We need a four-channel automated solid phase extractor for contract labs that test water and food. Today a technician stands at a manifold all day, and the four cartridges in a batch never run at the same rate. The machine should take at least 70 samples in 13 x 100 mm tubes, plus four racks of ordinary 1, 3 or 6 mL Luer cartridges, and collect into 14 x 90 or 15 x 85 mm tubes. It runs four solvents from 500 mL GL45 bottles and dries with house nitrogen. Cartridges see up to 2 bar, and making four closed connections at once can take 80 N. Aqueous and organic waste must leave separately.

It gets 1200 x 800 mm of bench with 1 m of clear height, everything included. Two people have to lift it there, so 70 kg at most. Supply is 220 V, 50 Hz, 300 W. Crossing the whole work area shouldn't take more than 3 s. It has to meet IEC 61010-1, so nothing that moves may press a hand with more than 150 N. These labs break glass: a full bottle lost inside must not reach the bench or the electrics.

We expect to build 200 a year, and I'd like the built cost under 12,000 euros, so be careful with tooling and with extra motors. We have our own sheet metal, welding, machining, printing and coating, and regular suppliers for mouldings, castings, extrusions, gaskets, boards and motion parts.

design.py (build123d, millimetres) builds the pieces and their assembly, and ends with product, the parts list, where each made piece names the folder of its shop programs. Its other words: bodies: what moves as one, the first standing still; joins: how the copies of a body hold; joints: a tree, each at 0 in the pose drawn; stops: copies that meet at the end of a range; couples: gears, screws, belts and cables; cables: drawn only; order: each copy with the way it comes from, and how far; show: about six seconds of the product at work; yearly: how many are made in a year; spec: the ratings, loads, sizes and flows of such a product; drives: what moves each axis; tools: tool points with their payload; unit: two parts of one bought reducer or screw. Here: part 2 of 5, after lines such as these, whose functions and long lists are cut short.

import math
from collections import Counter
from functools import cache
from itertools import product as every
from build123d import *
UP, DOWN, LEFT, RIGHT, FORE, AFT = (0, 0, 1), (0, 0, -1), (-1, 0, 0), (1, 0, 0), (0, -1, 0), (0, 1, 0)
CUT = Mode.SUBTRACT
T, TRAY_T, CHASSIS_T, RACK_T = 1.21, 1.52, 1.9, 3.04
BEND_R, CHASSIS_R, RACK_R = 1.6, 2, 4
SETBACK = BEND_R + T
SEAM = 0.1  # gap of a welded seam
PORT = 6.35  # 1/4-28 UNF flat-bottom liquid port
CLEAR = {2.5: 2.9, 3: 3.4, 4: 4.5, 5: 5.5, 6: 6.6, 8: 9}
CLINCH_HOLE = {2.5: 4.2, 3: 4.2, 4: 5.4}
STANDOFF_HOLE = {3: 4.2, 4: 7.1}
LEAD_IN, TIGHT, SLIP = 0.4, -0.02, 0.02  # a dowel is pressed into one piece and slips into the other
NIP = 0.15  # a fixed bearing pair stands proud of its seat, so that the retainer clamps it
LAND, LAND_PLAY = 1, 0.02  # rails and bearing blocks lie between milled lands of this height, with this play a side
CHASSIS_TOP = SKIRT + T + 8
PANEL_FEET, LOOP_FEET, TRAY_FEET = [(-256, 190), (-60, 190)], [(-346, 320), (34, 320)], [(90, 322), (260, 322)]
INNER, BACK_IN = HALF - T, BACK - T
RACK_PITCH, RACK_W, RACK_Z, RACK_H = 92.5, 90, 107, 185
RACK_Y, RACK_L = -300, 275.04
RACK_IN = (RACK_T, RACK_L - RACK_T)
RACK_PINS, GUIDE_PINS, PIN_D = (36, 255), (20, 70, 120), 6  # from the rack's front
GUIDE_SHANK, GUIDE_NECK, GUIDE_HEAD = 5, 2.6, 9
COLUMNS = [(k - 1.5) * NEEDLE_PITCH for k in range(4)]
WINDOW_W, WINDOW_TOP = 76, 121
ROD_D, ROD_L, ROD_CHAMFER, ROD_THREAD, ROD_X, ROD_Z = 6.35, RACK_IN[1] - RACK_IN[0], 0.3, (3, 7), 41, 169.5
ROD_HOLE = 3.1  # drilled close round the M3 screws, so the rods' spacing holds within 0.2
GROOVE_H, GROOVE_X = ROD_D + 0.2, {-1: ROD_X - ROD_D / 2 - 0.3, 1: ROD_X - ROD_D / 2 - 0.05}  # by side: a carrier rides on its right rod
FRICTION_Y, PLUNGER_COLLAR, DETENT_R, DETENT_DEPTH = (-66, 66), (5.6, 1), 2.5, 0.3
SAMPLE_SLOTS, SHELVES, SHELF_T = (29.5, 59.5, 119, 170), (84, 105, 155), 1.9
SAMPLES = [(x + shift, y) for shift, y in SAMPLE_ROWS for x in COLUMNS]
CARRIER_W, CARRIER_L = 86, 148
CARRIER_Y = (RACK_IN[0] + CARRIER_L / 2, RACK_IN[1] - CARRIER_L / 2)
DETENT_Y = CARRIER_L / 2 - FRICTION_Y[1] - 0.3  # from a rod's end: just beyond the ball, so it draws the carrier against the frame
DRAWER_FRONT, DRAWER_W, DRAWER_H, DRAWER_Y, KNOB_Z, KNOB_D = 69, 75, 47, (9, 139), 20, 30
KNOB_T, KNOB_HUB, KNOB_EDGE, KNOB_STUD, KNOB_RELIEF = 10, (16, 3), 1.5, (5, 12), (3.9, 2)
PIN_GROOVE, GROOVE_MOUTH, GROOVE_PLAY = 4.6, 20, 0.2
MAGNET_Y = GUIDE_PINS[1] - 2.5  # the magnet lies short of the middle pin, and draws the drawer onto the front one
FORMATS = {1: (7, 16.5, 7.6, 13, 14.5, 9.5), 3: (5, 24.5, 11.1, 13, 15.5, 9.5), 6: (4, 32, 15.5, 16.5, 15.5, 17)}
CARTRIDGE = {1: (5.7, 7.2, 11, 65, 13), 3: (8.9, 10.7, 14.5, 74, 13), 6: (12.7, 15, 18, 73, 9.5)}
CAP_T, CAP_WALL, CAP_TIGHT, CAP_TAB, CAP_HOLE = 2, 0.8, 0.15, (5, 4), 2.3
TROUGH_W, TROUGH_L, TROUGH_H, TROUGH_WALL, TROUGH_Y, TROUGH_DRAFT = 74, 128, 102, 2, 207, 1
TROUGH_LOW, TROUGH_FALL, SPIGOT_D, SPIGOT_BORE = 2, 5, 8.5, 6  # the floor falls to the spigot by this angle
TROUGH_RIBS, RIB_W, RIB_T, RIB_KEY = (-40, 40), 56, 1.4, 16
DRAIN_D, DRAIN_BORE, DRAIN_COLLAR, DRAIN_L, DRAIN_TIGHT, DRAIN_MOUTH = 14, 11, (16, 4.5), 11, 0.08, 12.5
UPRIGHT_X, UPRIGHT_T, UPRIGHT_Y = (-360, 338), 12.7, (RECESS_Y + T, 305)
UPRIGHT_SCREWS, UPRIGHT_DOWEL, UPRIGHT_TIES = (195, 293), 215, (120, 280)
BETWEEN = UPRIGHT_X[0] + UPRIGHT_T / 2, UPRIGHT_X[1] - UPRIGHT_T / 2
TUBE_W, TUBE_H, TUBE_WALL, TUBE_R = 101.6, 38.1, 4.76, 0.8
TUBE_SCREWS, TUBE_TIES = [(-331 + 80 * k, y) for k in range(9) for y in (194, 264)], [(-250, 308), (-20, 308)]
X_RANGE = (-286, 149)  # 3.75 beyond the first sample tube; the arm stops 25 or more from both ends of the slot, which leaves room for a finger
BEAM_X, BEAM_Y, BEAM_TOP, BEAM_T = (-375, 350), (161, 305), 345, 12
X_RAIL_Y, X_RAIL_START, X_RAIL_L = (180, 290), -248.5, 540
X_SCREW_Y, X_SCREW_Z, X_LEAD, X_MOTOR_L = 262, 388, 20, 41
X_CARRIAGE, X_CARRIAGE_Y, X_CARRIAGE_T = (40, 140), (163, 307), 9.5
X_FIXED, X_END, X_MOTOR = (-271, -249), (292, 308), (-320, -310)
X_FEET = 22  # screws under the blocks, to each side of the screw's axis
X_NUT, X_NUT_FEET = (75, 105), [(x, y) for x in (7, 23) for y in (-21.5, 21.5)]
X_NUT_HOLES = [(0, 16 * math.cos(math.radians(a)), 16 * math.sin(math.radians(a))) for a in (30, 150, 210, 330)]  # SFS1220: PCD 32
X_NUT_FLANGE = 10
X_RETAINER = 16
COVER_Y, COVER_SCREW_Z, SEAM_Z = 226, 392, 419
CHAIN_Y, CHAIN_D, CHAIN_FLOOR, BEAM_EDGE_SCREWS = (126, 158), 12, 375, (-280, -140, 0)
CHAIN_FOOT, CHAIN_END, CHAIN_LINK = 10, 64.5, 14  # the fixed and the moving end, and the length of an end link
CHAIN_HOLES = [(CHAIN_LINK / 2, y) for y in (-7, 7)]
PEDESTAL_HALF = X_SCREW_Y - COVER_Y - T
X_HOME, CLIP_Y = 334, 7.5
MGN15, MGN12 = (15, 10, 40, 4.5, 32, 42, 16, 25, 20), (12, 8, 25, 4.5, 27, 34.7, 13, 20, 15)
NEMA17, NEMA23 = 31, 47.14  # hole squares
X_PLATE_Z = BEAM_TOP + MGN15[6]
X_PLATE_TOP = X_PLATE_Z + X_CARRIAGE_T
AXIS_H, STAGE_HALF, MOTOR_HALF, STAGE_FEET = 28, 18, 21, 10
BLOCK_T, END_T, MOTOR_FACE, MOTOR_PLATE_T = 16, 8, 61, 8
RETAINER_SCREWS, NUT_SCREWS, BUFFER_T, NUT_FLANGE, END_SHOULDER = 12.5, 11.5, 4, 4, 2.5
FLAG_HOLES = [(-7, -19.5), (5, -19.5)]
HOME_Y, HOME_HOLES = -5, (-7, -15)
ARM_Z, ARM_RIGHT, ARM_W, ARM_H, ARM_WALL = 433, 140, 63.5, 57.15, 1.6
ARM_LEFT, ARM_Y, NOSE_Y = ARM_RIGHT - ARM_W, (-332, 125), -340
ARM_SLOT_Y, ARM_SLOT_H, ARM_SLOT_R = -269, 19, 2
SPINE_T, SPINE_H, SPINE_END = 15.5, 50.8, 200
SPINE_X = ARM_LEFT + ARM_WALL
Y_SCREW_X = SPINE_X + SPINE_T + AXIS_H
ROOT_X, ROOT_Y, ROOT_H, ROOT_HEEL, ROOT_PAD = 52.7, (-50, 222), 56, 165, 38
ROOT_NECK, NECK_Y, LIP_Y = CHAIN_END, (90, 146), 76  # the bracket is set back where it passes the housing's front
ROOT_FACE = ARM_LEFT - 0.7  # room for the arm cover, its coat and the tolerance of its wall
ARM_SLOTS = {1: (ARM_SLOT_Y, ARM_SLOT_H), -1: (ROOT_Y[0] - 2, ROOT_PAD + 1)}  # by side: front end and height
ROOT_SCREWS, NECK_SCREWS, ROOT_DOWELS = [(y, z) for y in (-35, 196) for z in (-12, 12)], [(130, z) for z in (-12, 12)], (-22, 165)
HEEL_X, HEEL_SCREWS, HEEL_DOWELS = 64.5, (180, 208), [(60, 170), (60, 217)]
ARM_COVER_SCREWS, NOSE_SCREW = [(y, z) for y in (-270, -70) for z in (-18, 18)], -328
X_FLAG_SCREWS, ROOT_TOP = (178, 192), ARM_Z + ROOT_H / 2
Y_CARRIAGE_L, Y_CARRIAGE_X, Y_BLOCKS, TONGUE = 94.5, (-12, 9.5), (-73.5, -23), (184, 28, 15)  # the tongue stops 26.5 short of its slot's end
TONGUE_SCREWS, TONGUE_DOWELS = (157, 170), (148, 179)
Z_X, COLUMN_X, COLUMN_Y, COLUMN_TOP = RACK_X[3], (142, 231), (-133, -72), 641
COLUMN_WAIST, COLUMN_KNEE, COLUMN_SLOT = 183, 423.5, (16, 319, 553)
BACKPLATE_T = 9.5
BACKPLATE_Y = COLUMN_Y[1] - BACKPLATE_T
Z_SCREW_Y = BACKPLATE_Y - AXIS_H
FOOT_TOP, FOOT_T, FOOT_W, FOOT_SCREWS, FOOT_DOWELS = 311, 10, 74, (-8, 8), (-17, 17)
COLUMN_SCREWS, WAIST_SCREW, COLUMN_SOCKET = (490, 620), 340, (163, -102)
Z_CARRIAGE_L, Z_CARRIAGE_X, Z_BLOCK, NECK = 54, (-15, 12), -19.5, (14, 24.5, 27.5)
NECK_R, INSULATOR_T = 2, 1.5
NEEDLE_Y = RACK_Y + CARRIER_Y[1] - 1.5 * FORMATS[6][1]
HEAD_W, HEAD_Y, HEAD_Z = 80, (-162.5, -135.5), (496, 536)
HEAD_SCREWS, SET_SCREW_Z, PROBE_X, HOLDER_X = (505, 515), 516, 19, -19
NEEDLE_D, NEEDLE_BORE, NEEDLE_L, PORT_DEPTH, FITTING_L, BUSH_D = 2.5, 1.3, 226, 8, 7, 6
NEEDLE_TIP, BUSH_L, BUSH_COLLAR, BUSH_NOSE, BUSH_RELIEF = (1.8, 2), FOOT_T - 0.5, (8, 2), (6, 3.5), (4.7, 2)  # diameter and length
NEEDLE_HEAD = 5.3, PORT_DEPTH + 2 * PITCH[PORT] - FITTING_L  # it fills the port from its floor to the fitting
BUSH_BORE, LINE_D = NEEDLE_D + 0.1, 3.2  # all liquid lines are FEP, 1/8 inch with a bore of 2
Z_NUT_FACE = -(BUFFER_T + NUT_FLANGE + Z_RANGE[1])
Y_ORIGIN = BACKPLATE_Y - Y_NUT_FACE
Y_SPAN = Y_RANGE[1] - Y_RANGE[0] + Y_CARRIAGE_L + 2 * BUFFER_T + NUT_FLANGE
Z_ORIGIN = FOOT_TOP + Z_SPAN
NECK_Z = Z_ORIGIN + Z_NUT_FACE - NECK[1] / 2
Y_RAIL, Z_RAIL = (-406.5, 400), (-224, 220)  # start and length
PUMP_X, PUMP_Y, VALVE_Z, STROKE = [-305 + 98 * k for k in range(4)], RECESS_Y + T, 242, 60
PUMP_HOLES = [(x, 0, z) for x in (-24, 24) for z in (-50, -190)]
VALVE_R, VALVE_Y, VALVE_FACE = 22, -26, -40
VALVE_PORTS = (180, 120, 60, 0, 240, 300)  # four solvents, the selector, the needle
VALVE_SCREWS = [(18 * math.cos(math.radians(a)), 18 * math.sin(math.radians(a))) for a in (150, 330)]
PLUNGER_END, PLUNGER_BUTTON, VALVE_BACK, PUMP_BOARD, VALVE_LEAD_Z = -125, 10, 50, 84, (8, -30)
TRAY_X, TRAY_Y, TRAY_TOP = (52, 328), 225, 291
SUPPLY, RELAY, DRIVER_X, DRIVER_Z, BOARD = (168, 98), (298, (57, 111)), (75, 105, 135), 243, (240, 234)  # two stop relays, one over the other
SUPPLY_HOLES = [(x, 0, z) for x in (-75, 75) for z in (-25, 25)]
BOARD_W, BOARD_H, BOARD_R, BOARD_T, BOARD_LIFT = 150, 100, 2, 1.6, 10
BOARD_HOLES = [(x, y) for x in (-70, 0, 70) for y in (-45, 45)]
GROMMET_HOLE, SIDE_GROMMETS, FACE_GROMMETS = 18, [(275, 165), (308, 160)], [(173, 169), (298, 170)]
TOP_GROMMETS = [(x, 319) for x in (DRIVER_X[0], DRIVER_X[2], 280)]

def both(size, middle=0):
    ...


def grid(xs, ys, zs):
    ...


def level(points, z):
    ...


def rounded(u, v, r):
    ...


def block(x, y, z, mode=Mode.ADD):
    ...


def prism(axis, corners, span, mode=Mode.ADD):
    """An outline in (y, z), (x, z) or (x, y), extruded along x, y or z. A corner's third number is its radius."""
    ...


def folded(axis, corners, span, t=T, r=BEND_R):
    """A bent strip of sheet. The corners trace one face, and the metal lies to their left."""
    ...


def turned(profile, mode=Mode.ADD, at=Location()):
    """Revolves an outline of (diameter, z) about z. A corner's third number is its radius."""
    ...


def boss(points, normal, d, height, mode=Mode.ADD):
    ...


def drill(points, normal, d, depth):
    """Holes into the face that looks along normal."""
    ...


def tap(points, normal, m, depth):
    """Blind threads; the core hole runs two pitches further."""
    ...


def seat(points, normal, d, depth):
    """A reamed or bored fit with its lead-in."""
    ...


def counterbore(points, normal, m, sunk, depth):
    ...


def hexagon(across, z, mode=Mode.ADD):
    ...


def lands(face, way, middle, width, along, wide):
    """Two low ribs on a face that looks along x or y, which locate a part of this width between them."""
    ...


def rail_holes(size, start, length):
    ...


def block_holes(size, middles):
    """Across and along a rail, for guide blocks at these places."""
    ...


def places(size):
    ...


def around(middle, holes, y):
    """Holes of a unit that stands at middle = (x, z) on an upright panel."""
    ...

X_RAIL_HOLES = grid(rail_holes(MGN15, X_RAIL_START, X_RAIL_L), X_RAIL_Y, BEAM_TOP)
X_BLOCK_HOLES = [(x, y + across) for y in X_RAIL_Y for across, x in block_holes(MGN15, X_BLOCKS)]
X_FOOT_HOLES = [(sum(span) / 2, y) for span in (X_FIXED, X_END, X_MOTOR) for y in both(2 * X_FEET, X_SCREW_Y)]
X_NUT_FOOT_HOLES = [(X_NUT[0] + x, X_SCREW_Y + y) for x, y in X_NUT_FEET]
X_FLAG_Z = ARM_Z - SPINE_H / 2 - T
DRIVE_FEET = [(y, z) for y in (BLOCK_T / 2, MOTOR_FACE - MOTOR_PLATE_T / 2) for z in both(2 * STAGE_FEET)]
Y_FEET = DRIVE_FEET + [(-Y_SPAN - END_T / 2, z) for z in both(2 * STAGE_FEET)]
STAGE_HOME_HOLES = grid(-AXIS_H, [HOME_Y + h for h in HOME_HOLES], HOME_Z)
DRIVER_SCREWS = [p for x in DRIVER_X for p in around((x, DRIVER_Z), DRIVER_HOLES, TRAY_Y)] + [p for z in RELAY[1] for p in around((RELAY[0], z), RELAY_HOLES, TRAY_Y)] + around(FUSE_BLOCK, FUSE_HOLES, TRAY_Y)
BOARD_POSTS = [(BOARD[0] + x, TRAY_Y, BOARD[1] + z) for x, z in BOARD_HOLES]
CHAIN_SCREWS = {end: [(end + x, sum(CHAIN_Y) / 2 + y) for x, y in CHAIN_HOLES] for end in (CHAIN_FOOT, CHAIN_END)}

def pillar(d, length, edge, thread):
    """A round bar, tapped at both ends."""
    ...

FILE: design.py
def make_electronics_tray():
    """A box round everything that carries mains or switches current. The back panel closes it, and the fan blows room air into it."""
    (left, right), back, relief = TRAY_X, BACK_IN - 0.3, BEND_R + TRAY_T + 0.5
    beyond = (TRAY_Y + relief, back)
    with BuildPart() as tray:
        folded("z", [(left, back), (left, TRAY_Y), (right, TRAY_Y), (right, back)], (CHASSIS_TOP + relief, TRAY_TOP - relief), TRAY_T)
        folded("x", [(back, TRAY_TOP), (TRAY_Y, TRAY_TOP), (TRAY_Y, CHASSIS_TOP), (back, CHASSIS_TOP)], (left + relief, right - relief), TRAY_T)
        for z in ((CHASSIS_TOP, CHASSIS_TOP + TRAY_T), (TRAY_TOP - TRAY_T, TRAY_TOP)):  # the walls meet corner to corner, and are welded
            block((left + TRAY_T, right - TRAY_T), beyond, z)
        for x in ((left, left + TRAY_T), (right - TRAY_T, right)):
            block(x, beyond, (CHASSIS_TOP + TRAY_T + 0.3, TRAY_TOP - TRAY_T - 0.3))
        drill(around(SUPPLY, SUPPLY_HOLES, TRAY_Y), FORE, CLEAR[4], TRAY_T)
        drill(DRIVER_SCREWS, FORE, CLEAR[3], TRAY_T)
        drill(BOARD_POSTS, FORE, STANDOFF_HOLE[3], TRAY_T)
        drill([(left, y, z) for y, z in SIDE_GROMMETS], LEFT, GROMMET_HOLE, TRAY_T)
        drill([(x, TRAY_Y, z) for x, z in FACE_GROMMETS], FORE, GROMMET_HOLE, TRAY_T)
        drill(level(TOP_GROMMETS, TRAY_TOP), UP, GROMMET_HOLE, TRAY_T)
        drill(level(TRAY_FEET, CHASSIS_TOP), DOWN, CLEAR[4], TRAY_T)
    return tray.part


def make_controller_board():
    with BuildPart() as board:
        prism("z", rounded(both(BOARD_W), both(BOARD_H), BOARD_R), (0, BOARD_T))
        drill(level(BOARD_HOLES, BOARD_T), UP, 3.2, BOARD_T)
    return board.part


# ---------------------------------------------------------------- X stage
def make_x_beam():
    """The front rail and the three blocks lie between lands. The rear rail and the nut block are tightened last, as the carriage sets them."""
    bottom, top, rail = BEAM_TOP - BEAM_T, BEAM_TOP + LAND, both(MGN15[0] + 2 * LAND_PLAY, X_RAIL_Y[0])
    blocks = both(2 * (PEDESTAL_HALF + LAND_PLAY), X_SCREW_Y)
    with BuildPart() as beam:
        prism("z", rounded(BEAM_X, BEAM_Y, 3), (bottom, top))
        for y in (rail, (blocks[0], BEAM_Y[1])):
            block(BEAM_X, y, (BEAM_TOP, top), CUT)
        for x in ((X_MOTOR[0], X_FIXED[1] - 4), (X_END[0] + 4, X_END[1] + 4)):
            block(x, (blocks[1], BEAM_Y[1]), (BEAM_TOP, top))
        for x in (-140, 40, 205):
            prism("z", rounded(both(150, x), (202, 256), 12), (bottom, top), CUT)
        drill(X_RAIL_HOLES, UP, 3, BEAM_T)
        drill(level(TUBE_SCREWS, top), UP, 5, BEAM_T + LAND)
        counterbore(grid(UPRIGHT_X, UPRIGHT_SCREWS, top), UP, 6, 6.5 + LAND, BEAM_T + LAND)
        seat(grid(UPRIGHT_X, UPRIGHT_DOWEL, bottom), DOWN, 5 + SLIP, BEAM_T + LAND)
        drill(level(X_FOOT_HOLES, BEAM_TOP), UP, CLEAR[5], BEAM_T)
        for y, way in zip(BEAM_Y, (FORE, AFT)):  # for the chain tray and the cable clips
            tap(grid(BEAM_EDGE_SCREWS, y, bottom + BEAM_T / 2), way, 4, 9)
    return beam.part


def make_torsion_tube():
    """Screwed under the beam, it takes the twist of the overhanging arm; the pump panel hangs on its front."""
    x, top = (BETWEEN[0] + 0.5, BETWEEN[1] - 0.5), BEAM_TOP - BEAM_T
    y, z = PUMP_Y + TUBE_W / 2, top - TUBE_H / 2
    with BuildPart() as tube:
        prism("x", rounded(both(TUBE_W, y), both(TUBE_H, z), TUBE_R), x)
        block(x, both(TUBE_W - 2 * TUBE_WALL, y), both(TUBE_H - 2 * TUBE_WALL, z), CUT)
        drill(level(TUBE_SCREWS, top), UP, CLEAR[5], TUBE_WALL)
        drill(level(TUBE_SCREWS, top - TUBE_H), DOWN, 11, TUBE_WALL)  # for the driver
        drill(level(X_FOOT_HOLES[::2], top), UP, 11, TUBE_H)
        drill([(x, PUMP_Y, z) for x, z in TUBE_TIES], FORE, 4, TUBE_WALL)
    return tube.part


def make_x_carriage():
    with BuildPart() as carriage:
        prism("z", rounded(X_CARRIAGE, X_CARRIAGE_Y, 2), (X_PLATE_Z, X_PLATE_TOP))
        counterbore(level(X_BLOCK_HOLES, X_PLATE_TOP), UP, 3, 4.5, X_CARRIAGE_T)
        drill(level(X_NUT_FOOT_HOLES, X_PLATE_TOP), UP, 4, X_CARRIAGE_T)
        drill(grid(HEEL_X, HEEL_SCREWS, X_PLATE_TOP), UP, 6, X_CARRIAGE_T)
        seat(level(HEEL_DOWELS, X_PLATE_TOP), UP, 4 + TIGHT, X_CARRIAGE_T)
    return carriage.part


def make_x_nut_block():
    length, bottom, top = X_NUT[1] - X_NUT[0], X_PLATE_TOP - X_SCREW_Z, 18
    with BuildPart() as holder:
        prism("x", rounded(both(54), (bottom, top), 1), (0, length))
        seat([(0, 0, 0)], LEFT, 24.1, length)
        tap(X_NUT_HOLES, LEFT, 4, 12)
        counterbore(level(X_NUT_FEET, top), UP, 4, 4, top - bottom)
    return holder.part


def x_pedestal(thickness, top):
    """A block that stands on the beam, about the X screw."""
    bottom, half = BEAM_TOP - X_SCREW_Z, PEDESTAL_HALF
    prism("x", [(-half, bottom), (half, bottom), (half, top, 4), (-half, top, 4)], (0, thickness))
    tap(grid(thickness / 2, both(2 * X_FEET), bottom), DOWN, 5, 11)


def make_x_bearing_block():
    thickness = X_FIXED[1] - X_FIXED[0]
    with BuildPart() as housing:
        x_pedestal(thickness, 20)
        seat([(0, 0, 0)], LEFT, 22, 14 - NIP)  # two bearings 608
        drill([(0, 0, 0)], LEFT, 18, thickness)
        tap(grid(0, both(2 * X_RETAINER), 0), LEFT, 3, 8)
        tap([(thickness / 2, -PEDESTAL_HALF, COVER_SCREW_Z - X_SCREW_Z)], FORE, 4, 9)
    return housing.part


def make_x_end_block():
    thickness = X_END[1] - X_END[0]
    with BuildPart() as housing:
        x_pedestal(thickness, 20)
        seat([(thickness, 0, 0)], RIGHT, 22, 9)  # bearing 608
        drill([(thickness, 0, 0)], RIGHT, 18, thickness)
        tap([(thickness / 2, -PEDESTAL_HALF, COVER_SCREW_Z - X_SCREW_Z)], FORE, 4, 9)
    return housing.part


def make_x_motor_plate():
    thickness = X_MOTOR[1] - X_MOTOR[0]
    with BuildPart() as plate:
        x_pedestal(thickness, 30)
        seat([(0, 0, 0)], LEFT, 38.2, thickness)  # NEMA 23 pilot
        drill(grid(0, both(NEMA23), both(NEMA23)), LEFT, 4, thickness)
    return plate.part


def retainer(pitch, bore):
    """Clamps the outer rings of a fixed bearing pair."""
    with BuildPart() as plate:
        prism("z", rounded(both(2 * pitch + 10), both(bore + 9), 5), (0, CHASSIS_T))
        drill([(0, 0, 0)], DOWN, bore, CHASSIS_T)
        drill(grid(both(2 * pitch), 0, 0), DOWN, CLEAR[3], CHASSIS_T)
    return plate.part


def make_x_retainer():
    return retainer(X_RETAINER, 19)


def make_x_flag():
    x, tip = SPINE_X + SPINE_T / 2, X_HOME + 2 - X_RANGE[1]
    with BuildPart() as flag:
        prism("z", [(x - 6, 172, 2), (x + 8, 172, 2), (x + 30, 207, 5), (tip, 207, 1), (tip, COVER_Y - 5, 1), (x - 6, COVER_Y - 5, 2)], (X_FLAG_Z, X_FLAG_Z + T))
        drill(grid(x, X_FLAG_SCREWS, X_FLAG_Z), DOWN, CLEAR[3], T)
    return flag.part


# ---------------------------------------------------------------- Drive end of the Y and Z stages
def stage_pedestal(y, half, top):
    prism("y", [(-AXIS_H, -half), (top, -half, 3), (top, half, 3), (-AXIS_H, half)], y)
    tap(grid(-AXIS_H, sum(y) / 2, both(2 * STAGE_FEET)), LEFT, 4, 9.5)


@cache
def make_bearing_block():
    with BuildPart() as housing:
        stage_pedestal((0, BLOCK_T), STAGE_HALF, 13)
        seat([(0, BLOCK_T, 0)], AFT, 15, 10 - NIP)  # two bearings 696
        drill([(0, BLOCK_T, 0)], AFT, 12, BLOCK_T)
        tap(grid(0, BLOCK_T, both(2 * RETAINER_SCREWS)), AFT, 3, 8)
    return housing.part


def make_end_block():
    with BuildPart() as housing:
        stage_pedestal((-END_T, 0), STAGE_HALF, 13)
        seat([(0, -END_T, 0)], FORE, 15, END_T - END_SHOULDER)  # bearing 696
        drill([(0, -END_T, 0)], FORE, 12, END_T)
    return housing.part


@cache
def make_motor_plate():
    with BuildPart() as plate:
        stage_pedestal((-MOTOR_PLATE_T, 0), MOTOR_HALF, MOTOR_HALF)
        seat([(0, 0, 0)], AFT, 22.1, MOTOR_PLATE_T)  # NEMA 17 pilot
        drill(grid(both(NEMA17), 0, both(NEMA17)), AFT, CLEAR[3], MOTOR_PLATE_T)
    return plate.part


@cache
def make_retainer():
    return retainer(RETAINER_SCREWS, 13)


@cache
def make_flag():
    with BuildPart() as flag:
        prism("z", [(-23, -25, 2), (9, -25, 2), (9, -14, 2), (-13, -14, 2), (-13, 5, 1), (-23, 5, 1)], (0, T))
        drill(level(FLAG_HOLES, 0), DOWN, CLEAR[3], T)
    return flag.part


def nut_seat(length):
    """The lead nut's bore and the flag's holes in a carriage whose nut face lies at y = 0."""
    seat([(0, 0, 0)], AFT, 14.1, 23)
    drill([(0, 0, 0)], AFT, 12, length)
    tap(grid(0, 0, both(2 * NUT_SCREWS)), AFT, 3, 7)
    tap(level(FLAG_HOLES, STAGE_HALF), UP, 3, 6)


# ---------------------------------------------------------------- Y arm
def make_root_bracket():
    """Carries the arm on the X carriage, and doubles it where the bending is greatest. Its neck stops 25.5 from the slot's left end."""
    (front, back), (bottom, top) = ROOT_Y, both(ROOT_H, ARM_Z)
    with BuildPart() as bracket:
        prism("x", [(front, bottom, 1), (ROOT_HEEL, bottom, 7), (ROOT_HEEL, X_PLATE_TOP), (back, X_PLATE_TOP), (back, top, 1), (front, top, 1)], (ROOT_X, ROOT_FACE))
        block((ROOT_FACE, SPINE_X), ROOT_Y, both(ROOT_PAD, ARM_Z))  # reaches through the arm cover
        block((ROOT_X, ROOT_NECK), NECK_Y, (bottom, top), CUT)
        prism("x", rounded((-10, NECK_Y[0] - 12), both(28, ARM_Z), 7), (ROOT_X + 4, SPINE_X), CUT)
        for face, screws in ((ROOT_X, ROOT_SCREWS), (ROOT_NECK, NECK_SCREWS)):
            counterbore([(face, y, ARM_Z + z) for y, z in screws], LEFT, 5, 5.5, SPINE_X - face)
        seat(grid(SPINE_X, ROOT_DOWELS, ARM_Z), RIGHT, 5 + SLIP, 10)
        counterbore(grid(HEEL_X, HEEL_SCREWS, top), UP, 6, 59, top - X_PLATE_TOP)
        seat(level(HEEL_DOWELS, X_PLATE_TOP), DOWN, 4 + SLIP, 10)
        tap(level(CHAIN_SCREWS[CHAIN_END], top), UP, 3, 6)
    return bracket.part


def make_chain_bracket():
    with BuildPart() as bracket:
        folded("x", [(LIP_Y, ROOT_TOP + 7), (LIP_Y, ROOT_TOP), (CHAIN_Y[1], ROOT_TOP)], (ROOT_X, ARM_LEFT - 0.5))
        prism("z", rounded((0, ROOT_NECK), (NECK_Y[0], CHAIN_Y[1] + 10), 2), (ROOT_TOP, ROOT_TOP + T), CUT)
        drill(level(CHAIN_SCREWS[CHAIN_END], ROOT_TOP), DOWN, CLEAR[3], T)
    return bracket.part


def make_y_spine():
    """In the Y stage's frame."""
    face, back = -AXIS_H, -AXIS_H - SPINE_T
    with BuildPart() as spine:
        block((back, face), (-Y_SPAN - END_T - 2, SPINE_END - Y_ORIGIN), both(SPINE_H))
        for y in rail_holes(MGN15, *Y_RAIL)[1::2]:
            lands(face, RIGHT, 0, MGN15[0], both(16, y), MGN15[0] + 8)
        for half, y in ((STAGE_HALF, (-Y_SPAN - END_T - 2, -Y_SPAN)), (STAGE_HALF, (1, BLOCK_T)), (MOTOR_HALF, (MOTOR_FACE - MOTOR_PLATE_T, MOTOR_FACE))):
            lands(face, RIGHT, 0, 2 * half, y, SPINE_H)
        tap(grid(face, rail_holes(MGN15, *Y_RAIL), 0), RIGHT, 3, 8)
        tap(STAGE_HOME_HOLES, RIGHT, 2.5, 5)
        counterbore([(back, y, z) for y, z in Y_FEET], LEFT, 4, 7.5, SPINE_T)
        drill([(back, y - Y_ORIGIN, z) for y, z in ROOT_SCREWS + NECK_SCREWS], LEFT, 5, SPINE_T)
        seat(grid(back, [y - Y_ORIGIN for y in ROOT_DOWELS], 0), LEFT, 5 + TIGHT, 8.5)
        tap([(back, y - Y_ORIGIN, z) for y, z in ARM_COVER_SCREWS], LEFT, 3, 7)
        tap(grid(back + SPINE_T / 2, [y - Y_ORIGIN for y in X_FLAG_SCREWS], -SPINE_H / 2), DOWN, 3, 6)
    return spine.part


def make_y_carriage():
    (under, over), (reach, width, height) = Y_CARRIAGE_X, TONGUE
    with BuildPart() as carriage:
        block(Y_CARRIAGE_X, (-Y_CARRIAGE_L, 0), both(2 * STAGE_HALF))
        prism("z", [(over, 0), (reach - Y_SCREW_X, 0, 1), (reach - Y_SCREW_X, -width, 1), (over, -width, 6.5), (over, -width - 10), (under, -width - 10), (under, 0)], both(height))
        nut_seat(Y_CARRIAGE_L)
        drill([(over, y, z) for z, y in block_holes(MGN15, Y_BLOCKS)], RIGHT, CLEAR[3], over - under)
        tap(grid([x - Y_SCREW_X for x in TONGUE_SCREWS], 0, 0), AFT, 5, 14)
        seat(grid([x - Y_SCREW_X for x in TONGUE_DOWELS], 0, 0), AFT, 4 + TIGHT, 8.5)
    return carriage.part


def make_arm_cover():
    with BuildPart() as cover:
        block(both(ARM_W), ARM_Y, both(ARM_H))
        block(both(ARM_W - 2 * ARM_WALL), ARM_Y, both(ARM_H - 2 * ARM_WALL), CUT)
        for side, (start, height) in ARM_SLOTS.items():
            prism("x", rounded((start, ARM_Y[1] + 10), both(height), ARM_SLOT_R), both(ARM_W, side * ARM_W / 2), CUT)
        drill([(-ARM_W / 2, y, z) for y, z in ARM_COVER_SCREWS + [(NOSE_SCREW, 0)]], LEFT, CLEAR[3], ARM_WALL)
    return cover.part


def make_arm_nose():
    rim, spigot = ARM_Y[0] - 2, ARM_Y[0] + 8.5
    plug = both(ARM_W - 2 * ARM_WALL - 0.4), both(ARM_H - 2 * ARM_WALL - 0.4)
    with BuildPart() as nose:
        with BuildSketch():
            with BuildLine():
                Polyline((-ARM_W / 2, rim), (-ARM_W / 2, ARM_Y[0]), (ARM_W / 2, ARM_Y[0]), (ARM_W / 2, rim))
                ThreePointArc((ARM_W / 2, rim), (0, NOSE_Y), (-ARM_W / 2, rim))
            make_face()
        extrude(amount=ARM_H / 2, both=True)
        prism("y", rounded(*plug, 1), (ARM_Y[0], spigot))
        chamfer(nose.faces().sort_by(Axis.Y)[-1].edges(), 0.5)
        prism("y", rounded((-19, 26), both(46), 4), (ARM_Y[0] - 1, spigot), CUT)
        drill([(plug[0][0], NOSE_SCREW, 0)], LEFT, 2.3, 9)
    return nose.part


# ---------------------------------------------------------------- Z column and head
def make_z_backplate():
    left, right, waist = COLUMN_X[0] + T, COLUMN_X[1] - T - 0.3, COLUMN_WAIST + T
    knee, top, back = COLUMN_KNEE + 2.5, COLUMN_TOP - T - 0.5, COLUMN_Y[1]
    feet = [(Z_X - z, back, Z_ORIGIN + y) for y, z in DRIVE_FEET]
    with BuildPart() as plate:
        prism("y", [(waist, FOOT_TOP), (right, FOOT_TOP), (right, top, 2), (left, top, 2), (left, knee - 1, 1), (waist, knee - 1 - waist + left, 7)], (BACKPLATE_Y, back))
        lands(BACKPLATE_Y, FORE, Z_X, MGN12[0], (FOOT_TOP + 12, Z_ORIGIN - 12), MGN12[0] + 7)
        for half, z in ((STAGE_HALF, (1, BLOCK_T)), (MOTOR_HALF, (MOTOR_FACE - MOTOR_PLATE_T, MOTOR_FACE))):
            lands(BACKPLATE_Y, FORE, Z_X, 2 * half, [Z_ORIGIN + v for v in z], 2 * (right - Z_X))
        drill(grid(Z_X, back, [Z_ORIGIN + y for y in rail_holes(MGN12, *Z_RAIL)]), AFT, 3, BACKPLATE_T)
        counterbore(feet, AFT, 4, 4.5, BACKPLATE_T)
        counterbore(grid(TONGUE_SCREWS, back, ARM_Z), AFT, 5, 5.5, BACKPLATE_T)
        seat(grid(TONGUE_DOWELS, BACKPLATE_Y, ARM_Z), FORE, 4 + SLIP, BACKPLATE_T)
        seat(grid([Z_X + x for x in FOOT_DOWELS], back - BACKPLATE_T / 2, FOOT_TOP), DOWN, 4 + SLIP, 10)
        drill([(Z_X - z, back, Z_ORIGIN + y) for _, y, z in STAGE_HOME_HOLES], AFT, 2.5, BACKPLATE_T)
        tap(grid(left, back - BACKPLATE_T / 2, COLUMN_SCREWS) + [(waist, back - BACKPLATE_T / 2, WAIST_SCREW)], LEFT, 3, 6)
        tap(grid([Z_X + x for x in FOOT_SCREWS], back - BACKPLATE_T / 2, FOOT_TOP), DOWN, 3, 8)
    return plate.part


def make_column_cover():
    (left, right), (front, back) = COLUMN_X, COLUMN_Y
    bottom, top, window = FOOT_TOP + 0.3, COLUMN_TOP - SETBACK - 0.5, ARM_Z + TONGUE[2] / 2 + 1
    beyond = (front + SETBACK + 0.5, back)
    with BuildPart() as cover:
        folded("z", [(left + 10, front), (right, front), (right, back)], (bottom, top))
        folded("z", [(left, back), (left, front), (left + 20, front)], (window, top))
        folded("x", [(back, COLUMN_TOP), (front, COLUMN_TOP), (front, COLUMN_TOP - 10)], (left + SETBACK + 0.5, right - SETBACK - 0.5))
        block((left + T, right - T), beyond, (COLUMN_TOP - T, COLUMN_TOP))  # the flanges meet corner to corner, and are welded
        for wall in ((left, left + T), (right - T, right)):
            block(wall, beyond, (top, COLUMN_TOP - T - 0.3))
        block((left + SETBACK + 1, left + 20), (front, front + T), (COLUMN_KNEE - 20, window))
        block((left, left + 20), (front, front + T), (COLUMN_KNEE - 20, window - 1.5))
        knee = COLUMN_KNEE - (COLUMN_WAIST - left)
        prism("y", [(left, COLUMN_KNEE), (COLUMN_WAIST, knee, BEND_R), (COLUMN_WAIST, bottom - 1), (left, bottom - 1)], (front, front + T), CUT)
        prism("y", rounded(both(COLUMN_SLOT[0], Z_X), COLUMN_SLOT[1:], 2), (front, front + T), CUT)
        drill([(*COLUMN_SOCKET, COLUMN_TOP)], UP, 12.2, T)
        drill(grid(left, back - BACKPLATE_T / 2, COLUMN_SCREWS), LEFT, CLEAR[3], T)
    return cover.part


def make_column_cheek():
    left, (front, back) = COLUMN_X[0], COLUMN_Y
    with BuildPart() as cheek:
        folded("y", [(left, COLUMN_KNEE), (COLUMN_WAIST, COLUMN_KNEE - (COLUMN_WAIST - left)), (COLUMN_WAIST, FOOT_TOP + 0.3)], (front + T, back))
        drill([(COLUMN_WAIST, back - BACKPLATE_T / 2, WAIST_SCREW)], LEFT, CLEAR[3], T)
    return cheek.part


def make_foot():
    """Guides the needles, keeps the caps in their cartridges, and holds the Z screw's lower bearing."""
    front, shoulder, back, stem = HEAD_Y[0], COLUMN_Y[0] - 1, COLUMN_Y[1], Z_X - COLUMN_WAIST
    half = [(FOOT_W / 2, front, 2), (FOOT_W / 2, shoulder, 2), (stem, shoulder, 5), (stem, back, 1)]
    with BuildPart() as foot:
        prism("z", half + [(-x, y, r) for x, y, r in half[::-1]], (-FOOT_T, 0))
        drill(grid(COLUMNS, NEEDLE_Y, 0), UP, BUSH_D, FOOT_T)  # tapped through for the bushes
        seat([(0, Z_SCREW_Y, -FOOT_T)], DOWN, 15 + TIGHT / 2, FOOT_T - END_SHOULDER)  # bearing 696
        drill([(0, Z_SCREW_Y, -FOOT_T)], DOWN, 12, FOOT_T)
        counterbore(grid(FOOT_SCREWS, back - BACKPLATE_T / 2, -FOOT_T), DOWN, 3, 4, FOOT_T)
        seat(grid(FOOT_DOWELS, back - BACKPLATE_T / 2, -FOOT_T), DOWN, 4 + TIGHT, FOOT_T)
    return foot.part


@cache
def make_needle_bush():
    """A wear part: it is screwed into the foot by its collar. The needle only slides in it, so nothing turns it."""
    root, relief = BUSH_RELIEF
    with BuildPart() as bush:
        turned([(BUSH_BORE, -BUSH_L), (root, -BUSH_L), (BUSH_D, (BUSH_D - root) / 2 - BUSH_L), (BUSH_D, -relief), (root, -relief), (root, 0),
                (BUSH_COLLAR[0], 0), BUSH_COLLAR, BUSH_NOSE, (BUSH_BORE, BUSH_NOSE[1])])
    return bush.part


def make_z_carriage():
    (under, over), (width, height, reach) = Z_CARRIAGE_X, NECK
    with BuildPart() as carriage:
        block(Z_CARRIAGE_X, (-Z_CARRIAGE_L, 0), both(2 * STAGE_HALF))
        prism("x", rounded((-height, 0), both(width), NECK_R), (over, reach))
        nut_seat(Z_CARRIAGE_L)
        drill([(over, y, z) for z, y in block_holes(MGN12, [Z_BLOCK])], RIGHT, CLEAR[3], over - under)
        tap(grid(reach, [z - Z_ORIGIN - Z_NUT_FACE for z in HEAD_SCREWS], 0), RIGHT, 3, 9)
    return carriage.part


def round_neck(gap, y, mode=Mode.ADD):
    """The outline of the Z carriage's neck, grown by a gap."""
    prism("y", rounded(both(NECK[0] + 2 * gap), both(NECK[1] + 2 * gap, NECK_Z), NECK_R + gap), y, mode)


def make_insulator():
    """Block and needles are the level probe's electrode; this cup parts them from the carriage, and its rim carries their thrust."""
    back = HEAD_Y[1]
    with BuildPart() as cup:
        round_neck(INSULATOR_T, (back - 2 * INSULATOR_T, back))
        round_neck(0.05, (back - INSULATOR_T, back), CUT)
        drill(grid(0, back, HEAD_SCREWS), AFT, CLEAR[3], 2 * INSULATOR_T)
    return cup.part

def make_needle_block():
    (front, back), top = HEAD_Y, HEAD_Z[1]
    with BuildPart() as holder:
        prism("y", rounded(both(HEAD_W), HEAD_Z, 1.5), HEAD_Y)
        round_neck(INSULATOR_T + 0.05, (back - 2 * INSULATOR_T, back), CUT)
        tap(grid(COLUMNS, NEEDLE_Y, top), UP, PORT, PORT_DEPTH)
        drill(grid(COLUMNS, NEEDLE_Y, top), UP, NEEDLE_D + 0.1, top - HEAD_Z[0])
        drill(grid(COLUMNS, NEEDLE_Y, HEAD_Z[0]), DOWN, 3.4, 15)  # relief
        tap(grid(COLUMNS, front, SET_SCREW_Z), FORE, 3, NEEDLE_Y - front + 1.5)
        counterbore(grid(0, front, HEAD_SCREWS), FORE, 3, 3, back - front)
        tap([(PROBE_X, back - 6, top), (HOLDER_X, NEEDLE_Y, top)], UP, 4, 7)
    return holder.part


@cache
def make_needle():
    with BuildPart() as needle:
        turned([(NEEDLE_BORE, 0), (NEEDLE_D, 0), (NEEDLE_D, NEEDLE_TIP[1] - NEEDLE_L), (NEEDLE_TIP[0], -NEEDLE_L), (NEEDLE_BORE, -NEEDLE_L)])
    return needle.part


def make_needle_head():
    """Welded round the needle's end and lapped flush with it. It stands on the port's floor, and the line's own ferrule seals on its top."""
    return ring(NEEDLE_D, *NEEDLE_HEAD)


# ---------------------------------------------------------------- Racks, each about the middle of its lower front edge
def rack_frame(grip):
    folded("x", [(0, RACK_H), (0, 0), (RACK_L, 0), (RACK_L, RACK_H)], both(RACK_W), RACK_T, RACK_R)
    if grip:
        prism("y", [(1, RACK_H), (32, RACK_H), (32, RACK_H + 6, 3), (1, RACK_H + 6, 3)], (RACK_IN[1], RACK_L))
    drill(grid(0, RACK_PINS, 0), DOWN, PIN_D + 0.3, RACK_T)


def extraction_frame(grip):
    with BuildPart() as frame:
        rack_frame(grip)
        prism("y", rounded(both(WINDOW_W), (-10, WINDOW_TOP), 3), (0, DRAWER_Y[0]), CUT)
        prism("y", rounded(both(WINDOW_W), (108, 144), 3), (RACK_IN[1], RACK_L), CUT)
        drill(grid(both(2 * ROD_X), 0, ROD_Z), FORE, ROD_HOLE, RACK_L)
        drill([(0, TROUGH_Y, 0)], DOWN, DRAIN_COLLAR[0] + 5.5, RACK_T)
        seat(grid(0, GUIDE_PINS, RACK_T), UP, GUIDE_SHANK + TIGHT, RACK_T)
        for y in TROUGH_RIBS:
            prism("z", rounded(both(RIB_KEY + 2), both(RIB_T + 1.6, TROUGH_Y + y), 0.5), (0, RACK_T), CUT)
    return frame.part


@cache
def make_rack_frame():
    return extraction_frame(False)


@cache
def make_rack_frame_with_grip():
    return extraction_frame(True)


def make_sample_frame():
    with BuildPart() as frame:
        rack_frame(True)
        for z in SAMPLE_SLOTS:
            prism("y", rounded(both(78), both(16.5, z), 4), (0, RACK_L), CUT)
    return frame.part


def shelf(d):
    with BuildPart() as plate:
        prism("z", rounded(both(RACK_W - 2), (RACK_IN[0] + SEAM, RACK_IN[1] - SEAM), 1), (0, SHELF_T))
        drill(level(SAMPLES, 0), DOWN, d, SHELF_T)
    return plate.part


@cache
def make_sample_shelf():
    return shelf(13.5)  # test tubes 13 x 100


def make_sample_floor():
    """The round bottoms of the tubes centre in its holes."""
    return shelf(5)


@cache
def make_guide_rod():
    """At each of a carrier's two places, the ball that is nearest the rod's end drops into a cove."""
    with BuildPart() as rod:
        add(pillar(ROD_D, ROD_L, ROD_CHAMFER, ROD_THREAD))
        with Locations((0, 0, DETENT_Y), (0, 0, ROD_L - DETENT_Y)):
            Torus(ROD_D / 2 - DETENT_DEPTH + DETENT_R, DETENT_R, mode=CUT)
    return rod.part


@cache
def carrier(size):
    """Holds the cartridges; it is drawn about the middle between its rods."""
    hole, top = FORMATS[size][2:4]
    with BuildPart() as slide:
        prism("z", rounded(both(CARRIER_W), both(CARRIER_L), 2), (-6.5, top))
        prism("z", rounded(both(CARRIER_W - 8), both(CARRIER_L - 24), 2), (-24.5, -6.5))
        for side, floor in GROOVE_X.items():
            block((side * floor, side * CARRIER_W), both(CARRIER_L), both(GROOVE_H), CUT)
        for d, depth in (PLUNGER_COLLAR, (5, 8)):  # the spring plungers seat on their collars, so they need no setting
            drill(grid(-GROOVE_X[-1], FRICTION_Y, 0), LEFT, d, depth)
        drill(level(places(size), top), UP, hole, top + 24.5)
    return slide.part


def make_carrier_1():
    return carrier(1)


def make_carrier_3():
    return carrier(3)


def make_carrier_6():
    return carrier(6)


@cache
def drawer(size):
    hole, floor = FORMATS[size][4:]
    with BuildPart() as box:
        half = [(DRAWER_FRONT / 2, DRAWER_Y[0], 1.5), (DRAWER_W / 2, DRAWER_Y[0] + 12, 5), (DRAWER_W / 2, DRAWER_Y[1], 1.5)]  # wider behind its front
        prism("z", half + [(-x, y, r) for x, y, r in half[::-1]], (0, DRAWER_H))
        drill([(x, CARRIER_Y[0] + y, DRAWER_H) for x, y in places(size)], UP, hole, DRAWER_H - floor)
        for width, floor in ((PIN_D, 0), (GUIDE_HEAD, GUIDE_NECK - GROOVE_PLAY)):  # a T-slot for the rack's guide pins
            r = width / 2 + GROOVE_PLAY
            end = GUIDE_PINS[0] + GROOVE_PLAY * (width == PIN_D)  # the front pin's neck is the stop
            block(both(2 * r), (end, DRAWER_Y[1]), (floor, PIN_GROOVE), CUT)
            boss([(0, end, floor)], UP, 2 * r, PIN_GROOVE - floor, CUT)
        neck, flare = PIN_D / 2 + GROOVE_PLAY, DRAWER_Y[1] - 15
        prism("z", [(-neck, flare), (neck, flare), (GROOVE_MOUTH / 2, DRAWER_Y[1]), (-GROOVE_MOUTH / 2, DRAWER_Y[1])], (0, PIN_GROOVE), CUT)
        drill([(0, MAGNET_Y, 0)], DOWN, 10.2, PIN_GROOVE + 3)
        tap([(0, MAGNET_Y, PIN_GROOVE + 3)], DOWN, 3, 8)
        tap([(0, DRAWER_Y[0], KNOB_Z)], FORE, KNOB_STUD[0], KNOB_STUD[1] + 1.5)
    return box.part


def make_drawer_1():
    return drawer(1)


def make_drawer_3():
    return drawer(3)


def make_drawer_6():
    return drawer(6)


@cache
def make_knob():
    (m, stud), (root, relief), (hub, gap) = KNOB_STUD, KNOB_RELIEF, KNOB_HUB
    with BuildPart() as knob:
        turned([(0, -stud), (root, -stud), (m, (m - root) / 2 - stud), (m, -relief), (root, -relief), (root, 0), (hub, 0), KNOB_HUB, (KNOB_D - 1, gap), (KNOB_D, gap + 0.5),
                (KNOB_D, KNOB_T, KNOB_EDGE), (0, KNOB_T)])
    return knob.part


def trough_body(inset):
    """The trough's outside, or with an inset its room, from the rim down. The floor is a flat funnel."""
    low, rise = TROUGH_LOW + inset, (TROUGH_L - SPIGOT_D) * math.tan(math.radians(TROUGH_FALL))
    with BuildPart() as body:
        with BuildSketch(Plane.XY.offset(TROUGH_H)):
            RectangleRounded(TROUGH_W - 2 * inset, TROUGH_L - 2 * inset, 6 - inset)
        extrude(amount=-TROUGH_H, taper=TROUGH_DRAFT)
        turned([(0, low), (2 * SPIGOT_D, low), (2 * TROUGH_L, low + rise), (2 * TROUGH_L, TROUGH_H), (0, TROUGH_H)], Mode.INTERSECT)
        fillet([e for e in body.edges() if low + 1 < e.center().Z < low + rise], 3.2 - inset)
    return body.part


@cache
def make_trough():
    """It stands on two ribs, which key into the frame; it drains the same either way round."""
    floor = [(0, 0, TROUGH_LOW + TROUGH_WALL)]
    with BuildPart() as trough:
        add(trough_body(0))
        with BuildSketch() as ribs:
            with Locations(*((0, y) for y in TROUGH_RIBS)):
                Rectangle(RIB_W, RIB_T)
        extrude(ribs.sketch, 10, taper=-TROUGH_DRAFT / 2)
        for y in TROUGH_RIBS:
            block(both(RIB_KEY), both(RIB_T, y), (0.2 - RACK_T, 0))
        add(trough_body(TROUGH_WALL), mode=CUT)
        turned([(0, TROUGH_LOW + 1), (SPIGOT_D + 4, TROUGH_LOW + 1), (SPIGOT_D + 4, TROUGH_LOW), (SPIGOT_D, TROUGH_LOW, 1), (SPIGOT_D, 0.2 - RACK_T), (0, 0.2 - RACK_T)])
        drill(floor, UP, SPIGOT_BORE, TROUGH_LOW + TROUGH_WALL + RACK_T)
    return trough.part


def cap_room(size):
    """A cap's inside, as (diameter, z) from its mouth to the end of its lip."""
    bore, plug = CARTRIDGE[size][::4]
    inside = bore - 0.2 - 2 * CAP_WALL
    tip = -plug - 1.2 - (inside - 0.4 - CAP_HOLE) / 2
    return [(inside + 2.4, CAP_T), (inside, CAP_T - 1.2), (inside - 0.3, -plug - 0.4), (CAP_HOLE, tip + 0.8), (CAP_HOLE, tip)]


@cache
def sealing_cap(size):
    """A thin cup: a narrow bead seals in the cartridge, and the lip round the needle. The bead lies 4.5 deeper than the gap to the foot,
    and at the trip pressure that gap opens by less than 3, so a cap that slips is stopped while it still seals."""
    (bore, _, flange, _, plug), (width, reach), room = CARTRIDGE[size], CAP_TAB, cap_room(size)
    neck, bead = bore - 0.2, bore + CAP_TIGHT
    with BuildPart() as cap:
        turned([(flange - 0.1, CAP_T), *room, (CAP_HOLE + 2 * CAP_WALL, room[-1][1]), (neck - 0.4, -plug - 1.2), (bead, -plug), (bead, 0.4 - plug), (neck, 1.2 - plug), (neck, 0, 0.2), (flange, 0)])
        prism("z", rounded(both(width), (-flange / 2 - reach, 2 - flange / 2), 1.5), (0, CAP_T))  # pull tab
    return cap.part


def make_sealing_cap_1():
    return sealing_cap(1)


def make_sealing_cap_3():
    return sealing_cap(3)


def make_sealing_cap():
    return sealing_cap(6)


# ---------------------------------------------------------------- Standard parts
STANDARDS = {"Cap screw": "ISO4762", "Button screw": "ISO7380", "Countersunk screw": "ISO10642", "Set screw": "ISO4026", "Tapping screw": "TAPPING",
             "Nut": "ISO4032", "Thin nut": "ISO4035", "Dowel": "ISO2338", "Clinch nut": "CLINCH", "Standoff": "STANDOFF", "Stud": "STUD", "Bumper": "FOOT"}
CAP_HEAD, BUTTON_HEAD = {3: (5.5, 2.5), 4: (7, 3), 5: (8.5, 4), 6: (10, 5)}, {2.5: (4.7, 1.5), 3: (5.7, 2), 4: (7.6, 2.5)}
STUD_FLANGE = 0.8
NUTS, CLINCH_BODY = {3: (5.5, 2.4), 4: (7, 3.2), 12: (18, 6)}, {2.5: (6.3, 1.5), 3: (6.3, 1.5), 4: (7.9, 2)}


@cache
def standard(name):
    kind, size = name.rsplit(" ", 1)
    d, length = ([float(v) for v in size.lstrip("M").split("x")] + [0])[:2]
    shank = [(0, -length), (0.78 * d, -length), (d, 0.12 * d - length), (d, 0)]
    with BuildPart() as part:
        if kind in ("Cap screw", "PEEK screw"):
            head, key = CAP_HEAD[d]
            turned(shank + [(head, 0), (head, 0.9 * d), (0.9 * head, d), (0, d)])
            hexagon(key, (0.45 * d, d), CUT)
        elif kind == "Button screw":
            head, key = BUTTON_HEAD[d]
            turned(shank + [(head, 0), (head, 0.08 * d), (0.8 * head, 0.36 * d), (0.48 * head, 0.55 * d), (0, 0.55 * d)])
            hexagon(key, (0.2 * d, d), CUT)
        elif kind == "Countersunk screw":
            turned(shank[:3] + [(d, -0.62 * d), (2.24 * d, 0), (0, 0)])
            hexagon(BUTTON_HEAD[d][1], (-0.44 * d, 0), CUT)
        elif kind == "Set screw":
            turned(shank + [(0, 0)])
            hexagon(d / 2, (-0.52 * d, 0), CUT)
        elif kind == "Tapping screw":
            turned([(0, -length), (0.6, -length), (d, 0.8 * d - length), (d, 0), (5.5, 0), (5.5, 1.4), (3.6, 2.4), (0, 2.4)])
        elif kind == "Thumb screw":
            turned(shank + [(4 * d, 0), (4 * d, 2.5), (0, 2.5)])
        elif kind == "Spring plunger":
            (collar, sunk), proud = PLUNGER_COLLAR, ROD_X - ROD_D / 2 - GROOVE_X[-1]  # its ball, pressed in by 1.1 of its 1.4
            turned([(0, -length), (d - 1, -length), (d, 0.5 - length), (d, -sunk), (collar, -sunk), (collar, 0), (2.1, 0), (0.6, proud), (0, proud)])
        elif kind == "Weld stud":
            turned([(0, 0), (d + 1.5, 0), (d + 1.5, STUD_FLANGE), (d, STUD_FLANGE), (d, length), (0, length)])
        elif kind == "Ring magnet":
            turned([(6.72, 0), (d, 0), (d, -length), (3.4, -length), (3.4, -1.66)])
        elif kind in ("Nut", "Thin nut"):
            hexagon(NUTS[d][0], (0, NUTS[d][1]))
            boss([(0, 0, 0)], UP, d, NUTS[d][1], CUT)
        elif kind == "Clinch nut":
            (body, height), neck = CLINCH_BODY[d], CLINCH_HOLE[d]
            turned([(d, -0.9), (neck, -0.9), (neck, 0), (body, 0), (body, height), (d, height)])
        elif kind == "Standoff":
            turned([(d, 0), (STANDOFF_HOLE[d], 0), (STANDOFF_HOLE[d], length), (d, length)])
        elif kind in ("Dowel", "Diamond pin"):
            turned([(0, 0), (0.8 * d, 0), (d, 0.1 * d), (d, length - 0.1 * d), (0.8 * d, length), (0, length)])
            for side in (-1, 1) * (kind == "Diamond pin"):  # its upper half bears only along x
                prism("z", [(-0.6 * d, side * 0.08 * d), (0, side * 0.4 * d), (0.6 * d, side * 0.08 * d), (0.6 * d, side * d), (-0.6 * d, side * d)], (length / 2, length), CUT)
        elif kind == "Cone pin":
            turned([(0, 0), (d - 1, 0), (d, 0.5), (d, length - 4.7), (1.4, length), (0, length)])
        elif kind == "Guide pin":
            turned([(0, 0.2 - RACK_T), (GUIDE_SHANK, 0.2 - RACK_T), (GUIDE_SHANK, 0), (d, 0), (d, GUIDE_NECK), (GUIDE_HEAD, GUIDE_NECK), (GUIDE_HEAD, length), (0, length)])
        elif kind == "Bumper":
            turned([(0, 0), (d, 0), (0.84 * d, -length), (0, -length)])
        else:
            boss([(0, 0, 0)], UP, d, length)
    return part.part


@cache
def ring(bore, outside, height):
    with BuildPart() as part:
        turned([(bore, 0), (outside, 0), (outside, height), (bore, height)])
    return part.part


@cache
def panel_nut(bore, across, height):
    with BuildPart() as nut:
        hexagon(across, (0, height))
        boss([(0, 0, 0)], UP, bore, height, CUT)
    return nut.part


@cache
def round_part(*profile):
    with BuildPart() as part:
        turned(profile)
    return part.part


# ---------------------------------------------------------------- Bought drive parts, in a stage's frame or along z
def rail(size, length):
    width, height, _, sunk = size[:4]
    with BuildPart() as part:
        block((0, height), (0, length), both(width))
        for side in (-1, 1):
            block((height - 4, height - 2), (0, length), (side * (width / 2 - 1), side * width), CUT)
        counterbore(grid(height, rail_holes(size, 0, length), 0), RIGHT, 3, sunk, height)
    return part.part


@cache
def guide_block(size):
    rail_w, rail_h, _, _, width, length, height = size[:7]
    with BuildPart() as part:
        block((height / 4, height), both(length - 14), both(width))
        block((height / 4, height - 0.5), both(length), both(width - 1))  # ball returns and wipers
        block((0, rail_h + 0.05), both(length), both(rail_w + 0.1), CUT)
        for side in (-1, 1):
            block((rail_h - 3.95, rail_h - 2.05), both(length), (side * (rail_w / 2 - 0.95), side * (rail_w / 2 + 1)))
        drill([(height, y, z) for z, y in block_holes(size, [0])], RIGHT, 3, 4)
    return part.part


@cache
def stator(side, length, pilot, shaft, pitch):
    """NEMA 17 has tapped holes in its face; NEMA 23 has a flange with through holes."""
    half, cut, rotor = side / 2, side / 10, 0.62 * side
    with BuildPart() as part:
        corners = [(half - cut, -half), (half, cut - half), (half, half - cut), (half - cut, half)]
        prism("y", corners + [(-x, -z) for x, z in corners], (0, length))
        boss([(0, 0, 0)], FORE, pilot, 1.8)
        block(both(16), (length - 10, length - 2), (half, half + 5))  # socket
        boss([(0, 8, 0)], AFT, rotor + 0.6, length - 16, CUT)
        boss([(0, -2, 0)], AFT, shaft + 0.1, length - 1, CUT)
        holes = grid(both(pitch), 0, both(pitch))
        if pitch == NEMA17:
            drill(holes, FORE, 3, 5)
        else:
            drill(holes, FORE, CLEAR[4], 5)
            for x, _, z in holes:
                prism("y", rounded(both(22, 1.24 * x), both(22, 1.24 * z), 5), (5, length), CUT)
    return part.part


def rotor(side, length, shaft):
    d = 0.62 * side
    return round_part((0, -24), (shaft - 1, -24), (shaft, -23.5), (shaft, 8.1), (d, 8.1), (d, length - 8.1), (shaft, length - 8.1), (shaft, length - 4), (0, length - 4))


def x_screw():
    far = X_FIXED[1] - X_END[1] + 9
    return round_part((0, far - 8.5), (7, far - 8.5), (8, far - 8), (8, far), (12, far), (12, 8 + NIP), (8, 8 + NIP), (8, 30.5), (6.35, 30.5), (6.35, 42.5), (5.4, 43), (0, 43))


def lead_screw(span):
    far = -span - END_SHOULDER
    return round_part((0, far - 5.4), (5.2, far - 5.4), (6, far - 5), (6, far), (8, far), (8, -span), (10, -span), (10, 4), (8, 4), (8, 6 + NIP), (6, 6 + NIP), (6, 23.5), (5, 23.5), (5, 34.6), (4.2, 35), (0, 35))


def ball_nut():
    with BuildPart() as nut:
        prism("x", rounded(both(40), both(30), 6), (-X_NUT_FLANGE, 0))
        boss([(0, 0, 0)], RIGHT, 24, 30)
        drill([(30, 0, 0)], RIGHT, 12.1, 30 + X_NUT_FLANGE)
        drill(X_NUT_HOLES, RIGHT, CLEAR[4], X_NUT_FLANGE)
    return nut.part


@cache
def lead_nut():
    with BuildPart() as nut:
        prism("y", rounded(both(17), both(30), 5), (0, NUT_FLANGE))
        boss([(0, 0, 0)], FORE, 14, 22)
        drill([(0, NUT_FLANGE, 0)], AFT, 10.1, 22 + NUT_FLANGE)
        drill(grid(0, 0, both(2 * NUT_SCREWS)), FORE, CLEAR[3], NUT_FLANGE)
    return nut.part


@cache
def lock_nut(bore, nose, across, height):
    with BuildPart() as nut:
        hexagon(across, (2.5, height))
        boss([(0, 0, 0)], UP, nose, 2.5)
        boss([(0, 0, 0)], UP, bore, height, CUT)
    return nut.part


@cache
def coupling(bore, d, length):
    """A beam coupling with a slit clamp hub at each end."""
    with BuildPart() as part:
        turned([(bore, 0), (d, 0), (d, length), (bore, length)])
        for k, side in enumerate((1, -1, 1, -1)):
            block(both(d), (side * d, -side * (bore / 2 + 2)), both(0.6, length / 2 + 2 * k - 3), CUT)
        for z in ((0, length / 2 - 3), (length / 2 + 3, length)):
            block(both(0.8), (0, d) if z[0] == 0 else (-d, 0), z, CUT)
        for y, z in ((d / 3.4, 4), (-d / 3.4, length - 4)):
            boss([(-d / 4, y, z)], RIGHT, 3, d / 2)
            drill([(d / 2, y, z)], RIGHT, 5, d / 4)
    return part.part


@cache
def home_switch():
    with BuildPart() as switch:
        block((0, 10), both(6), both(11))
        block((3, 10), both(6), both(3), CUT)
        block((0, 2.5), (-19, -3), both(7))
        drill(grid(0, HOME_HOLES, 0), LEFT, CLEAR[2.5], 2.5)
    return switch.part


@cache
def chain_link():
    """An end of the cable chain; the wires are tied to its bar."""
    width = CHAIN_Y[1] - CHAIN_Y[0]
    with BuildPart() as link:
        block((0, CHAIN_LINK), both(width), (0, CHAIN_D))
        block((0, CHAIN_LINK), both(width - 6), (2, CHAIN_D), CUT)
        block((CHAIN_LINK - 2.5, CHAIN_LINK), both(width), (CHAIN_D - 2.5, CHAIN_D))
        drill(level(CHAIN_HOLES, 0), DOWN, CLEAR[3], 2)
    return link.part


@cache
def cable_clip():
    with BuildPart() as clip:
        block((-5, 16), (0, 2), both(10))
        boss([(8, CLIP_Y, 0)], RIGHT, 12, 8)
        drill([(8, CLIP_Y, 0)], LEFT, 9.5, 8)
        drill([(0, 0, 0)], FORE, CLEAR[4], 2)
    return clip.part


# ---------------------------------------------------------------- Bought fluidics, about the valve's axis on the pump's mounting face
PUMP_SHAFTS = [(0, 26, -207), (20, 26, -207)]
PLUNGER_LUG = (0, VALVE_Y + PLUNGER_BUTTON / 2, PLUNGER_END + PLUNGER_BUTTON / 2)


@cache
def pump_frame():
    with BuildPart() as pump:
        block(both(65), (0, 6), (-213, 34))
        boss([(0, 0, 0)], FORE, 48, 12)
        for z in ((-213, -207), (-112, -106), (28, 34)):
            block(both(65), (6, 92), z)
        prism("z", rounded(both(42), (6, 47), 4), (-106, -58))  # stepper
        boss(PUMP_SHAFTS, UP, 8, 95)  # lead screw and guide rod
        block(both(60), (PUMP_BOARD, PUMP_BOARD + BOARD_T), (-106, 28))  # driver board
        block(both(24), (PUMP_BOARD + BOARD_T, 104), (-6, 6))  # bus socket with its plug
        block(both(16), (PUMP_BOARD - 6, PUMP_BOARD), both(6, VALVE_LEAD_Z[1]))  # valve output with its plug
        block(both(12), (0, 6), (PLUNGER_END - 12 - STROKE, PLUNGER_END), CUT)
        drill([(0, -12, 0)], FORE, 28.4, 18)
        drill(PUMP_HOLES, FORE, 3, 6)
        drill([(x, -12, z) for x, z in VALVE_SCREWS], FORE, 3, 9)
    return pump.part


@cache
def pump_carriage():
    """The plunger's button stands on its arm, and a thumb screw clamps it to the lug from the front."""
    front, lug = both(PLUNGER_BUTTON, VALVE_Y)
    with BuildPart() as carriage:
        block((-14, 30), (8, 38), (PLUNGER_END - 18, PLUNGER_END + 6))
        block(both(11.8), (front, 8), (PLUNGER_END - 12, PLUNGER_END))
        block(both(11.8), (lug, lug + 10), (PLUNGER_END, PLUNGER_END + PLUNGER_BUTTON))
        boss(PUMP_SHAFTS, UP, 8.1, 95, CUT)
        drill([PLUNGER_LUG], FORE, 3, 10)
    return carriage.part


def port(angle, radius=VALVE_R):
    way = Vector(math.cos(math.radians(angle)), 0, math.sin(math.radians(angle)))
    return tuple(way * radius + (0, VALVE_Y, 0)), tuple(way)


@cache
def valve_head():
    with BuildPart() as valve:
        boss([(0, VALVE_FACE, 0)], AFT, 2 * VALVE_R, -12 - VALVE_FACE)
        chamfer(valve.faces().sort_by(Axis.Y)[0].edges(), 2)
        boss([(0, -12, 0)], AFT, 28, VALVE_BACK + 12)  # geared stepper
        block(both(14), (VALVE_BACK, VALVE_BACK + 4), both(6, VALVE_LEAD_Z[0]))  # socket with its plug
        boss([(0, -24, 0)], AFT, 18.2, 6.2, CUT)
        boss([(0, -24, 0)], AFT, 5.1, 74, CUT)
        for angle in VALVE_PORTS + (270,):
            point, way = port(angle)
            drill([point], way, PORT, FITTING_L)
        counterbore([(x, VALVE_FACE, z) for x, z in VALVE_SCREWS], FORE, 3, 4, 28)
    return valve.part


def fitting():
    """Flangeless nut; it seals at its tip."""
    return round_part((LINE_D, -FITTING_L), (PORT, -FITTING_L), (PORT, 1), (8, 1), (8, 9), (7, 10), (LINE_D, 10))


def syringe_barrel():
    top = FITTING_L - VALVE_R
    return round_part((1.5, top), (PORT, top), (PORT, -27), (12, -27), (18, -32), (18, -112), (14.6, -112), (14.6, -34), (1.5, -34))


def syringe_plunger():
    top = PLUNGER_END + PLUNGER_BUTTON
    with BuildPart() as plunger:
        turned([(0, -34.5), (14.55, -34.5), (14.55, -42), (6, -42), (6, top), (0, top)])
        block(both(PLUNGER_BUTTON), both(PLUNGER_BUTTON), (PLUNGER_END, top))
        drill([(0, PLUNGER_BUTTON / 2, PLUNGER_LUG[2])], AFT, CLEAR[3], PLUNGER_BUTTON)
    return plunger.part
